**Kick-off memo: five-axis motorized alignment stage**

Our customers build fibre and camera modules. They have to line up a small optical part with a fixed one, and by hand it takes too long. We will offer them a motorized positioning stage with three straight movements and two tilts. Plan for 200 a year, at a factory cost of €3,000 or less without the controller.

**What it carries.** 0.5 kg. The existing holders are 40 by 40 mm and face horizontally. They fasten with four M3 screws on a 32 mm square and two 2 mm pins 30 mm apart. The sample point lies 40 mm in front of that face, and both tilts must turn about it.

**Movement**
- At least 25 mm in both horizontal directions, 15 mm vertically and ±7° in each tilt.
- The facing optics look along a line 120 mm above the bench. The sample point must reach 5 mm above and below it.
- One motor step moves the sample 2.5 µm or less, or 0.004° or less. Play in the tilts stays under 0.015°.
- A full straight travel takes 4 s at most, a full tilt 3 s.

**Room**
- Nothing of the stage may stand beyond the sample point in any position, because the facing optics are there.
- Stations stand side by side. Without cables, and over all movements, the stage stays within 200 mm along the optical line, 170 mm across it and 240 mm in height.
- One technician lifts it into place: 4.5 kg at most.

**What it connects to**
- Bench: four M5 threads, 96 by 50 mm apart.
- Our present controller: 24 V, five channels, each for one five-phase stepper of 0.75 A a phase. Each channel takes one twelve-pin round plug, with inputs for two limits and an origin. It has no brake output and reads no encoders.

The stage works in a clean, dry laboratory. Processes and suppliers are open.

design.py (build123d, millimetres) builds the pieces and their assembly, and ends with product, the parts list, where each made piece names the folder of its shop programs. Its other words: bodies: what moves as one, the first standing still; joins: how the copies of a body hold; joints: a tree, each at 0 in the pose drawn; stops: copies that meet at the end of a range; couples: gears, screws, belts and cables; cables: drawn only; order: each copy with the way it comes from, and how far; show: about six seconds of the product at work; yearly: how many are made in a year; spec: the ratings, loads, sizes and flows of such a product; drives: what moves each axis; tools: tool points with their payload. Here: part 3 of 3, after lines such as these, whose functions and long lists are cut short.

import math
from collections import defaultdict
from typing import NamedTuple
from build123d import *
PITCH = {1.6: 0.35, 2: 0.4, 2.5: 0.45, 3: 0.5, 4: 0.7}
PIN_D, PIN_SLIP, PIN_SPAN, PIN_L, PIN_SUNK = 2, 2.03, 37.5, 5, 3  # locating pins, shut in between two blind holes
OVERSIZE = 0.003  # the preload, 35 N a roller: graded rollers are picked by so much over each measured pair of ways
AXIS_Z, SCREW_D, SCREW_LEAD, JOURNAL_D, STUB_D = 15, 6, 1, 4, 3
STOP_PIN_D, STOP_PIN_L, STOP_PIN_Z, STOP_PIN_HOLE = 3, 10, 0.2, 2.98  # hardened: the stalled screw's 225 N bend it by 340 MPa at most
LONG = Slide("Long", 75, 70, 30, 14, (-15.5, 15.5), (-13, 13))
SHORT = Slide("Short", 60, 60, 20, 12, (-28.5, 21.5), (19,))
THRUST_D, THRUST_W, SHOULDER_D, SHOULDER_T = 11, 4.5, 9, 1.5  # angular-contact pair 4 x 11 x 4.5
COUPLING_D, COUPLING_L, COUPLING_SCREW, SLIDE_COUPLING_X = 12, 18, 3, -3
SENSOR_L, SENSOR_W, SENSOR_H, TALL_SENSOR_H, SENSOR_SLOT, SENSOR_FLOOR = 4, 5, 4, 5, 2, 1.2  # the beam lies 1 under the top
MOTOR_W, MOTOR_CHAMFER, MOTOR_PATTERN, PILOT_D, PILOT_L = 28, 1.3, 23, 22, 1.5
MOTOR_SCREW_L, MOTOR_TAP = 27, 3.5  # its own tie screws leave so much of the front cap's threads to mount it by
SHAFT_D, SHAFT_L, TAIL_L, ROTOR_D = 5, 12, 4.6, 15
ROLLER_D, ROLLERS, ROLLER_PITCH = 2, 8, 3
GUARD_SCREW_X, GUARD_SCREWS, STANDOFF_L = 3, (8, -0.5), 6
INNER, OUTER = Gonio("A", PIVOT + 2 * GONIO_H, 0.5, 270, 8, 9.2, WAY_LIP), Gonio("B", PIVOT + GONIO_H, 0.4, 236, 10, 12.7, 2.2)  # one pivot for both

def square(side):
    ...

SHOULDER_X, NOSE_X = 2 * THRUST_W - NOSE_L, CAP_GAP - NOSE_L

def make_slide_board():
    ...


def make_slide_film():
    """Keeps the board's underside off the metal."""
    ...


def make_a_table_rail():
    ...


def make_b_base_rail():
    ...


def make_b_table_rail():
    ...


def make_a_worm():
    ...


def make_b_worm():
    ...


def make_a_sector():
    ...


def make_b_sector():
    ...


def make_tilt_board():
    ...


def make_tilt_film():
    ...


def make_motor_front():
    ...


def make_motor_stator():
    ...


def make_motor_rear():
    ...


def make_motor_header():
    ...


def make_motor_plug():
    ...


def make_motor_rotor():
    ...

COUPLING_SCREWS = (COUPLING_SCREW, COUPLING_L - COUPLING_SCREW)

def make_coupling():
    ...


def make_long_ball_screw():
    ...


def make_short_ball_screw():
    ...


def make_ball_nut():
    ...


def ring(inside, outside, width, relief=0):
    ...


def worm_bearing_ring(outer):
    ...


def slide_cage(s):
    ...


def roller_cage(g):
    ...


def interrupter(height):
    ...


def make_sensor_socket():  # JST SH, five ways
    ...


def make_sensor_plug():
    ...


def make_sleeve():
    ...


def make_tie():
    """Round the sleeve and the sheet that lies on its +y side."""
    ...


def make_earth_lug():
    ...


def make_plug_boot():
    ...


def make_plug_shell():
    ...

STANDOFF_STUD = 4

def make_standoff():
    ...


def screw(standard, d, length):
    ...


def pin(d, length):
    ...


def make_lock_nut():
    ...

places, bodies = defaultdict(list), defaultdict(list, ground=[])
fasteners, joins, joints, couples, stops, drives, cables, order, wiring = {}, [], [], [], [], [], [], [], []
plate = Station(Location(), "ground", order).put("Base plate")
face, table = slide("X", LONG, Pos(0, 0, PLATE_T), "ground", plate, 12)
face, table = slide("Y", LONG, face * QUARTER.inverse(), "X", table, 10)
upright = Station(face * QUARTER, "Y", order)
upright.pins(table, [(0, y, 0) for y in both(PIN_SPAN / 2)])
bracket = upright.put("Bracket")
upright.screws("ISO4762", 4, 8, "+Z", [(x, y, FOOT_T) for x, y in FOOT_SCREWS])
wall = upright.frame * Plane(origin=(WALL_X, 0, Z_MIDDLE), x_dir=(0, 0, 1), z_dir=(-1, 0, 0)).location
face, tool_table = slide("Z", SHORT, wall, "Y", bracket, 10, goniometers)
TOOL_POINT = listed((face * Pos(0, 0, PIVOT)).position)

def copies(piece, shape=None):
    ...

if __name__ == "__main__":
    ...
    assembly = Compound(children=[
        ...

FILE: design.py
        *copies("A table rail", make_a_table_rail()),  # A table rail
        *copies("B base rail", make_b_base_rail()),  # B base rail
        *copies("B table rail", make_b_table_rail()),  # B table rail
        *copies("A sector", make_a_sector()),  # A sector
        *copies("B sector", make_b_sector()),  # B sector
        *copies("A worm", make_a_worm()),  # A worm
        *copies("B worm", make_b_worm()),  # B worm
        *copies("Slide board", make_slide_board()),  # Slide board
        *copies("Tilt board", make_tilt_board()),  # Tilt board
        *copies("Slide film", make_slide_film()),  # Slide film
        *copies("Tilt film", make_tilt_film()),  # Tilt film
        *copies("Motor front", make_motor_front()),  # Motor front
        *copies("Motor stator", make_motor_stator()),  # Motor stator
        *copies("Motor rear", make_motor_rear()),  # Motor rear
        *copies("Motor header", make_motor_header()),  # Motor header
        *copies("Motor plug", make_motor_plug()),  # Motor plug
        *copies("Motor screw", screw("ISO7045", 2.5, MOTOR_SCREW_L)),  # Motor screw
        *copies("Motor rotor", make_motor_rotor()),  # Motor rotor
        *copies("Black coupling", make_coupling()),  # Black coupling
        *copies("Bright coupling", make_coupling()),  # Bright coupling
        *copies("Long ball screw", make_long_ball_screw()),  # Long ball screw
        *copies("Long ball nut", make_ball_nut()),  # Long ball nut
        *copies("Short ball screw", make_short_ball_screw()),  # Short ball screw
        *copies("Short ball nut", make_ball_nut()),  # Short ball nut
        *copies("Long roller cage", slide_cage(LONG)),  # Long roller cage
        *copies("Short roller cage", slide_cage(SHORT)),  # Short roller cage
        *copies("A roller cage", roller_cage(INNER)),  # A roller cage
        *copies("B roller cage", roller_cage(OUTER)),  # B roller cage
        *copies("Screw bearing outer ring", ring(6.5, THRUST_D, THRUST_W, 8)),  # Screw bearing outer ring
        *copies("Screw bearing inner ring", ring(JOURNAL_D, 6.4, THRUST_W)),  # Screw bearing inner ring
        *copies("Worm bearing outer ring", worm_bearing_ring(True)),  # Worm bearing outer ring
        *copies("Worm bearing inner ring", worm_bearing_ring(False)),  # Worm bearing inner ring
        *copies("Lock nut", make_lock_nut()),  # Lock nut
        *copies("Pin 2x5", pin(PIN_D, PIN_L)),  # Pin 2x5
        *copies("Stop pin", pin(STOP_PIN_D, STOP_PIN_L)),  # Stop pin
        *copies("Interrupter", interrupter(SENSOR_H)),  # Interrupter
        *copies("Tall interrupter", interrupter(TALL_SENSOR_H)),  # Tall interrupter
        *copies("Sensor socket", make_sensor_socket()),  # Sensor socket
        *copies("Sensor plug", make_sensor_plug()),  # Sensor plug
        *copies("Sleeve", make_sleeve()),  # Sleeve
        *copies("Black tie", make_tie()),  # Black tie
        *copies("White tie", make_tie()),  # White tie
        *copies("Earth lug", make_earth_lug()),  # Earth lug
        *copies("Plug boot", make_plug_boot()),  # Plug boot
        *copies("Plug shell", make_plug_shell()),  # Plug shell
        *copies("Standoff", make_standoff()),  # Standoff
        *copies("Slim screw M2.5x4"),  # Slim screw M2.5x4
        *copies("Slim screw M2x4"),  # Slim screw M2x4
        *copies("Cap screw M4x12"),  # Cap screw M4x12
        *copies("Slim screw M2x3"),  # Slim screw M2x3
        *copies("Countersunk screw M2x6"),  # Countersunk screw M2x6
        *copies("Cap screw M3x8"),  # Cap screw M3x8
        *copies("Set screw M2.5x4"),  # Set screw M2.5x4
        *copies("Cap screw M2.5x6"),  # Cap screw M2.5x6
        *copies("Pan screw M2x5"),  # Pan screw M2x5
        *copies("Hexagon screw M2x4"),  # Hexagon screw M2x4
        *copies("Cap screw M2.5x22"),  # Cap screw M2.5x22
        *copies("Cap screw M2.5x8"),  # Cap screw M2.5x8
        *copies("Flat screw M2.5x8"),  # Flat screw M2.5x8
        *copies("Flat screw M2.5x12"),  # Flat screw M2.5x12
        *copies("Cap screw M4x10"),  # Cap screw M4x10
        *copies("Cap screw M4x8"),  # Cap screw M4x8
        *copies("Cap screw M2x8"),  # Cap screw M2x8
        *copies("Slim screw M1.6x3"),  # Slim screw M1.6x3
        *copies("Cap screw M2x14"),  # Cap screw M2x14
        *copies("Cap screw M2x16"),  # Cap screw M2x16
        *copies("Cap screw M3x6"),  # Cap screw M3x6
        *copies("Cap screw M2x5"),  # Cap screw M2x5
        *copies("Countersunk screw M2.5x6"),  # Countersunk screw M2.5x6
        *copies("Set screw M2.5x3"),  # Set screw M2.5x3
        *copies("Pan screw M2.5x5"),  # Pan screw M2.5x5
        *copies("Cap screw M2.5x30"),  # Cap screw M2.5x30
    ])

BRIGHT, NICKEL, BLACK, PAINTED, STEEL = "aluminium", "#b9b4a6 nickel", "#1b1d22 anodised aluminium", "#1b1d22 paint", "stainless steel"
ALUMINIUM, MARTENSITIC, STAINLESS = "aluminium 6061-T6", "stainless steel 420", "stainless steel 304"
MOTOR = "five-phase stepper motor 28 mm, 0.72 deg, 0.75 A, double shaft, with plug"
PLUG = "round push-pull plug for 24 V supply and signals, 12 pins, size 10, with boot"
SOCKET = "JST SH connector, 5 ways, side entry"


def made(name, material, finish):
    return {name: {"folder": name.lower().replace(" ", "_"), "material": material, "finish": finish}}


def bought(name, what, material, finish, grams, **more):
    return {name: {"bought": what, "material": material, "finish": finish, "grams": grams, **more}}


def thread(male, d, start, end):
    return {"male": male, "d": d, "pitch": PITCH[d], "from": list(start), "to": list(end)}


def fastener(name, standard, d, length):
    if standard in ("slim", "ISO7046"):
        what = f"{'slim-head' if standard == 'slim' else 'ISO 7046 countersunk'} machine screw M{d:g}x{length:g}, cross recess"
        return {name: {"bought": what, "material": STAINLESS, "finish": STEEL, "threads": [thread(True, d, (0, 0, 0), (0, 0, -length))]}}
    return {name: {"bought": f"{standard} M{d:g}x{length:g}", "finish": STEEL}}


pieces = {}
for entry in [
    *[made(n, ALUMINIUM, BRIGHT) for n in ("Base plate", "Bracket", "Motor housing", "Motor plate")],
    *[made(f"{s.name} {n}", MARTENSITIC, NICKEL) for s in (LONG, SHORT) for n in ("base", "table")],
    *[made(n, STAINLESS, STEEL) for n in ("Bearing cap", "Coupling cover", "Long sensor cover", "Short sensor cover", "Front flag", "Rear flag", "Flag strip", "Tilt flag", "Cable holder")],
    *[made(n, "stainless steel 303", STEEL) for n in ("Bearing spacer", "Motor post", "Nut block")],
    *[made(n, ALUMINIUM, BLACK) for n in ("Knob", "A base", "B base", "A table", "B table", "Worm carrier", "Far carrier", "Motor flange", "Sensor shelf")],
    *[made(n, "steel DC01", PAINTED) for n in ("Cable guard", "Sensor hood")],
    *[made(f"{g.name} {n} rail", "case-hardening steel 16MnCr5", "steel") for g in (INNER, OUTER) for n in ("base", "table")],
    *[made(f"{g.name} sector", "phosphor bronze", "bronze") for g in (INNER, OUTER)],
    *[made(f"{g.name} worm", "alloy steel 42CrMo4", "steel") for g in (INNER, OUTER)],
    made("Worm spring", "spring steel", "steel"),
    *[made(n, "FR4", "green plastic") for n in ("Slide board", "Tilt board")],
    *[made(n, "PET", "white plastic") for n in ("Slide film", "Tilt film")],
    bought("Motor front", MOTOR, "aluminium", BRIGHT, 14, threads=[thread(False, 2.5, (0, y, z), (MOTOR_TAP, y, z)) for y, z in square(MOTOR_PATTERN)]),
    bought("Motor stator", MOTOR, "steel", "#17191d paint", 58), bought("Motor rear", MOTOR, "aluminium", BRIGHT, 14), bought("Motor screw", MOTOR, "steel", STEEL, 1),
    bought("Motor header", MOTOR, "PBT-GF30", "#55585e plastic", 1), bought("Motor plug", MOTOR, "PA6", "white plastic", 0.3), bought("Motor rotor", MOTOR, "steel", "steel", 23),
    *[bought(n, "slit coupling 12 x 18, bores 3 and 5", "aluminium", finish, 4, threads=[thread(False, 2.5, (x, 0, COUPLING_D / 2), (x, 0, d / 2)) for x, d in zip(COUPLING_SCREWS, (STUB_D, SHAFT_D))])
      for n, finish in (("Black coupling", BLACK), ("Bright coupling", BRIGHT))],
    *[entry for s in (LONG, SHORT) for what in [f"ground ball screw 6 x 1 with flanged nut, {s.travel} stroke"] for entry in (
        bought(f"{s.name} ball screw", what, "steel", "steel", 12, threads=[thread(True, 4, (SLIDE_COUPLING_X - 0.3, 0, 0), (SHOULDER_X, 0, 0))]),
        bought(f"{s.name} ball nut", what, "steel", "steel", 14),
        bought(f"{s.name} roller cage", f"straight crossed-roller cage, {s.rollers} rollers of 3 mm, sorted in 1 um steps, picked {1000 * OVERSIZE:g} um oversize", "steel", "steel", 2.5))],
    *[bought(f"{g.name} roller cage", f"curved crossed-roller cage, radius {g.way_radius:g}, {ROLLERS} rollers of 2 mm", "steel", "steel", 0.5) for g in (INNER, OUTER)],
    *[bought(f"Screw bearing {n} ring", "angular-contact ball bearing 4 x 11 x 4.5", "steel", "steel", grams) for n, grams in (("outer", 1.4), ("inner", 0.6))],
    *[{f"Worm bearing {n} ring": {"bought": "BEARING 684"}} for n in ("outer", "inner")],
    {"Lock nut": {"bought": "ISO4035 M4"}, "Pin 2x5": {"bought": "ISO2338 2x5"}},
    bought("Stop pin", "hardened dowel pin ISO 8734, 3 m6 x 10", "bearing steel 100Cr6", "steel", 0.55),
    *[bought(n, f"slotted photo-IC interrupter 5 x 4 x {h}, 2 mm gap, Schmitt output high while lit, 5 V, surface mount", "PC", "black plastic", 0.1)
      for n, h in (("Interrupter", SENSOR_H), ("Tall interrupter", TALL_SENSOR_H))],
    bought("Sensor socket", SOCKET, "PA6", "beige plastic", 0.1), bought("Sensor plug", SOCKET, "PA6", "white plastic", 0.1),
    bought("Sleeve", "heat-shrink breakout sleeve 10 mm", "PVC", "black rubber", 2),
    *[bought(f"{n} tie", "cable tie 2.5 mm", "PA6", f"{n.lower()} plastic", 0.2) for n in ("Black", "White")],
    bought("Earth lug", "crimp ring terminal M2.5", "copper", "tin", 0.2),
    bought("Plug boot", PLUG, "rubber", "black rubber", 4), bought("Plug shell", PLUG, "brass", NICKEL, 14),
    bought("Standoff", "hexagon spacer M2.5 x 6, male and female", "brass", NICKEL, 0.8,
           threads=[thread(True, 2.5, (0, 0, 0), (0, 0, -STANDOFF_STUD)), thread(False, 2.5, (0, 0, STANDOFF_L), (0, 0, 1))]),
    *[fastener(name, *size) for name, size in fasteners.items()],
]:
    pieces.update(entry)

product = {
    "name": "Five-axis motorized alignment stage",
    "yearly": 200,
    "pieces": pieces,
    "bodies": dict(bodies),
    "joins": joins,
    "joints": joints,
    "couples": couples,
    "stops": stops,
    "drives": drives,
    # A holder on B's table reaches 22 from its middle at most on the sensor side, where the hood stands, and 26 each way along the swing; the scale side is free.
    "tools": [{"on": tool_table, "at": TOOL_POINT, "payload_kg": 0.5}],
    # The controller stands in its own box; each axis reaches it by one pigtail with a twelve-pin plug.
    # Motor rail: 24 V, one pentagon chopper an axis, 0.75 A a phase: pins 1 to 5, by the motor lead to the header.
    # Sensor rail: 24 V, fused at 100 mA, 15 mA an axis: pins 10 and 11, by the sensor lead to J1 of that axis's board.
    # Inputs of the controller, from open drains that conduct while the slot is clear: pins 6 and 7 the limits, pin 9 the origin; pin 8 is spare.
    # Pin 12 is frame earth, by the green wire to the lug. There is no brake, encoder or fan.
    # The stop button is the controller's: it cuts the step pulses, and Z stays energized. Without power Z may sink to its lower stop.
    "cables": cables,
    "order": order + wiring,
    "show": [
        {"move": {"Z": 10}, "seconds": 1},
        {"move": {"X": 18, "Y": -13, "Z": 19}, "seconds": 1.4},
        {"move": {"X": -8, "Y": 13, "Z": 10}, "seconds": 1.6},
        {"move": {"X": 5.5, "Y": 0, "A": 8, "B": -10}, "seconds": 1.2},
        {"move": {"A": -8, "B": 10}, "seconds": 1.4},
        {"move": {"X": 0, "Z": 0, "A": 0, "B": 0}, "seconds": 1.2},
    ],
    "spec": {
        "grams": 3700,
        "volts": 24,
        "mates": [[tool_table, "M3"]],
    },
}
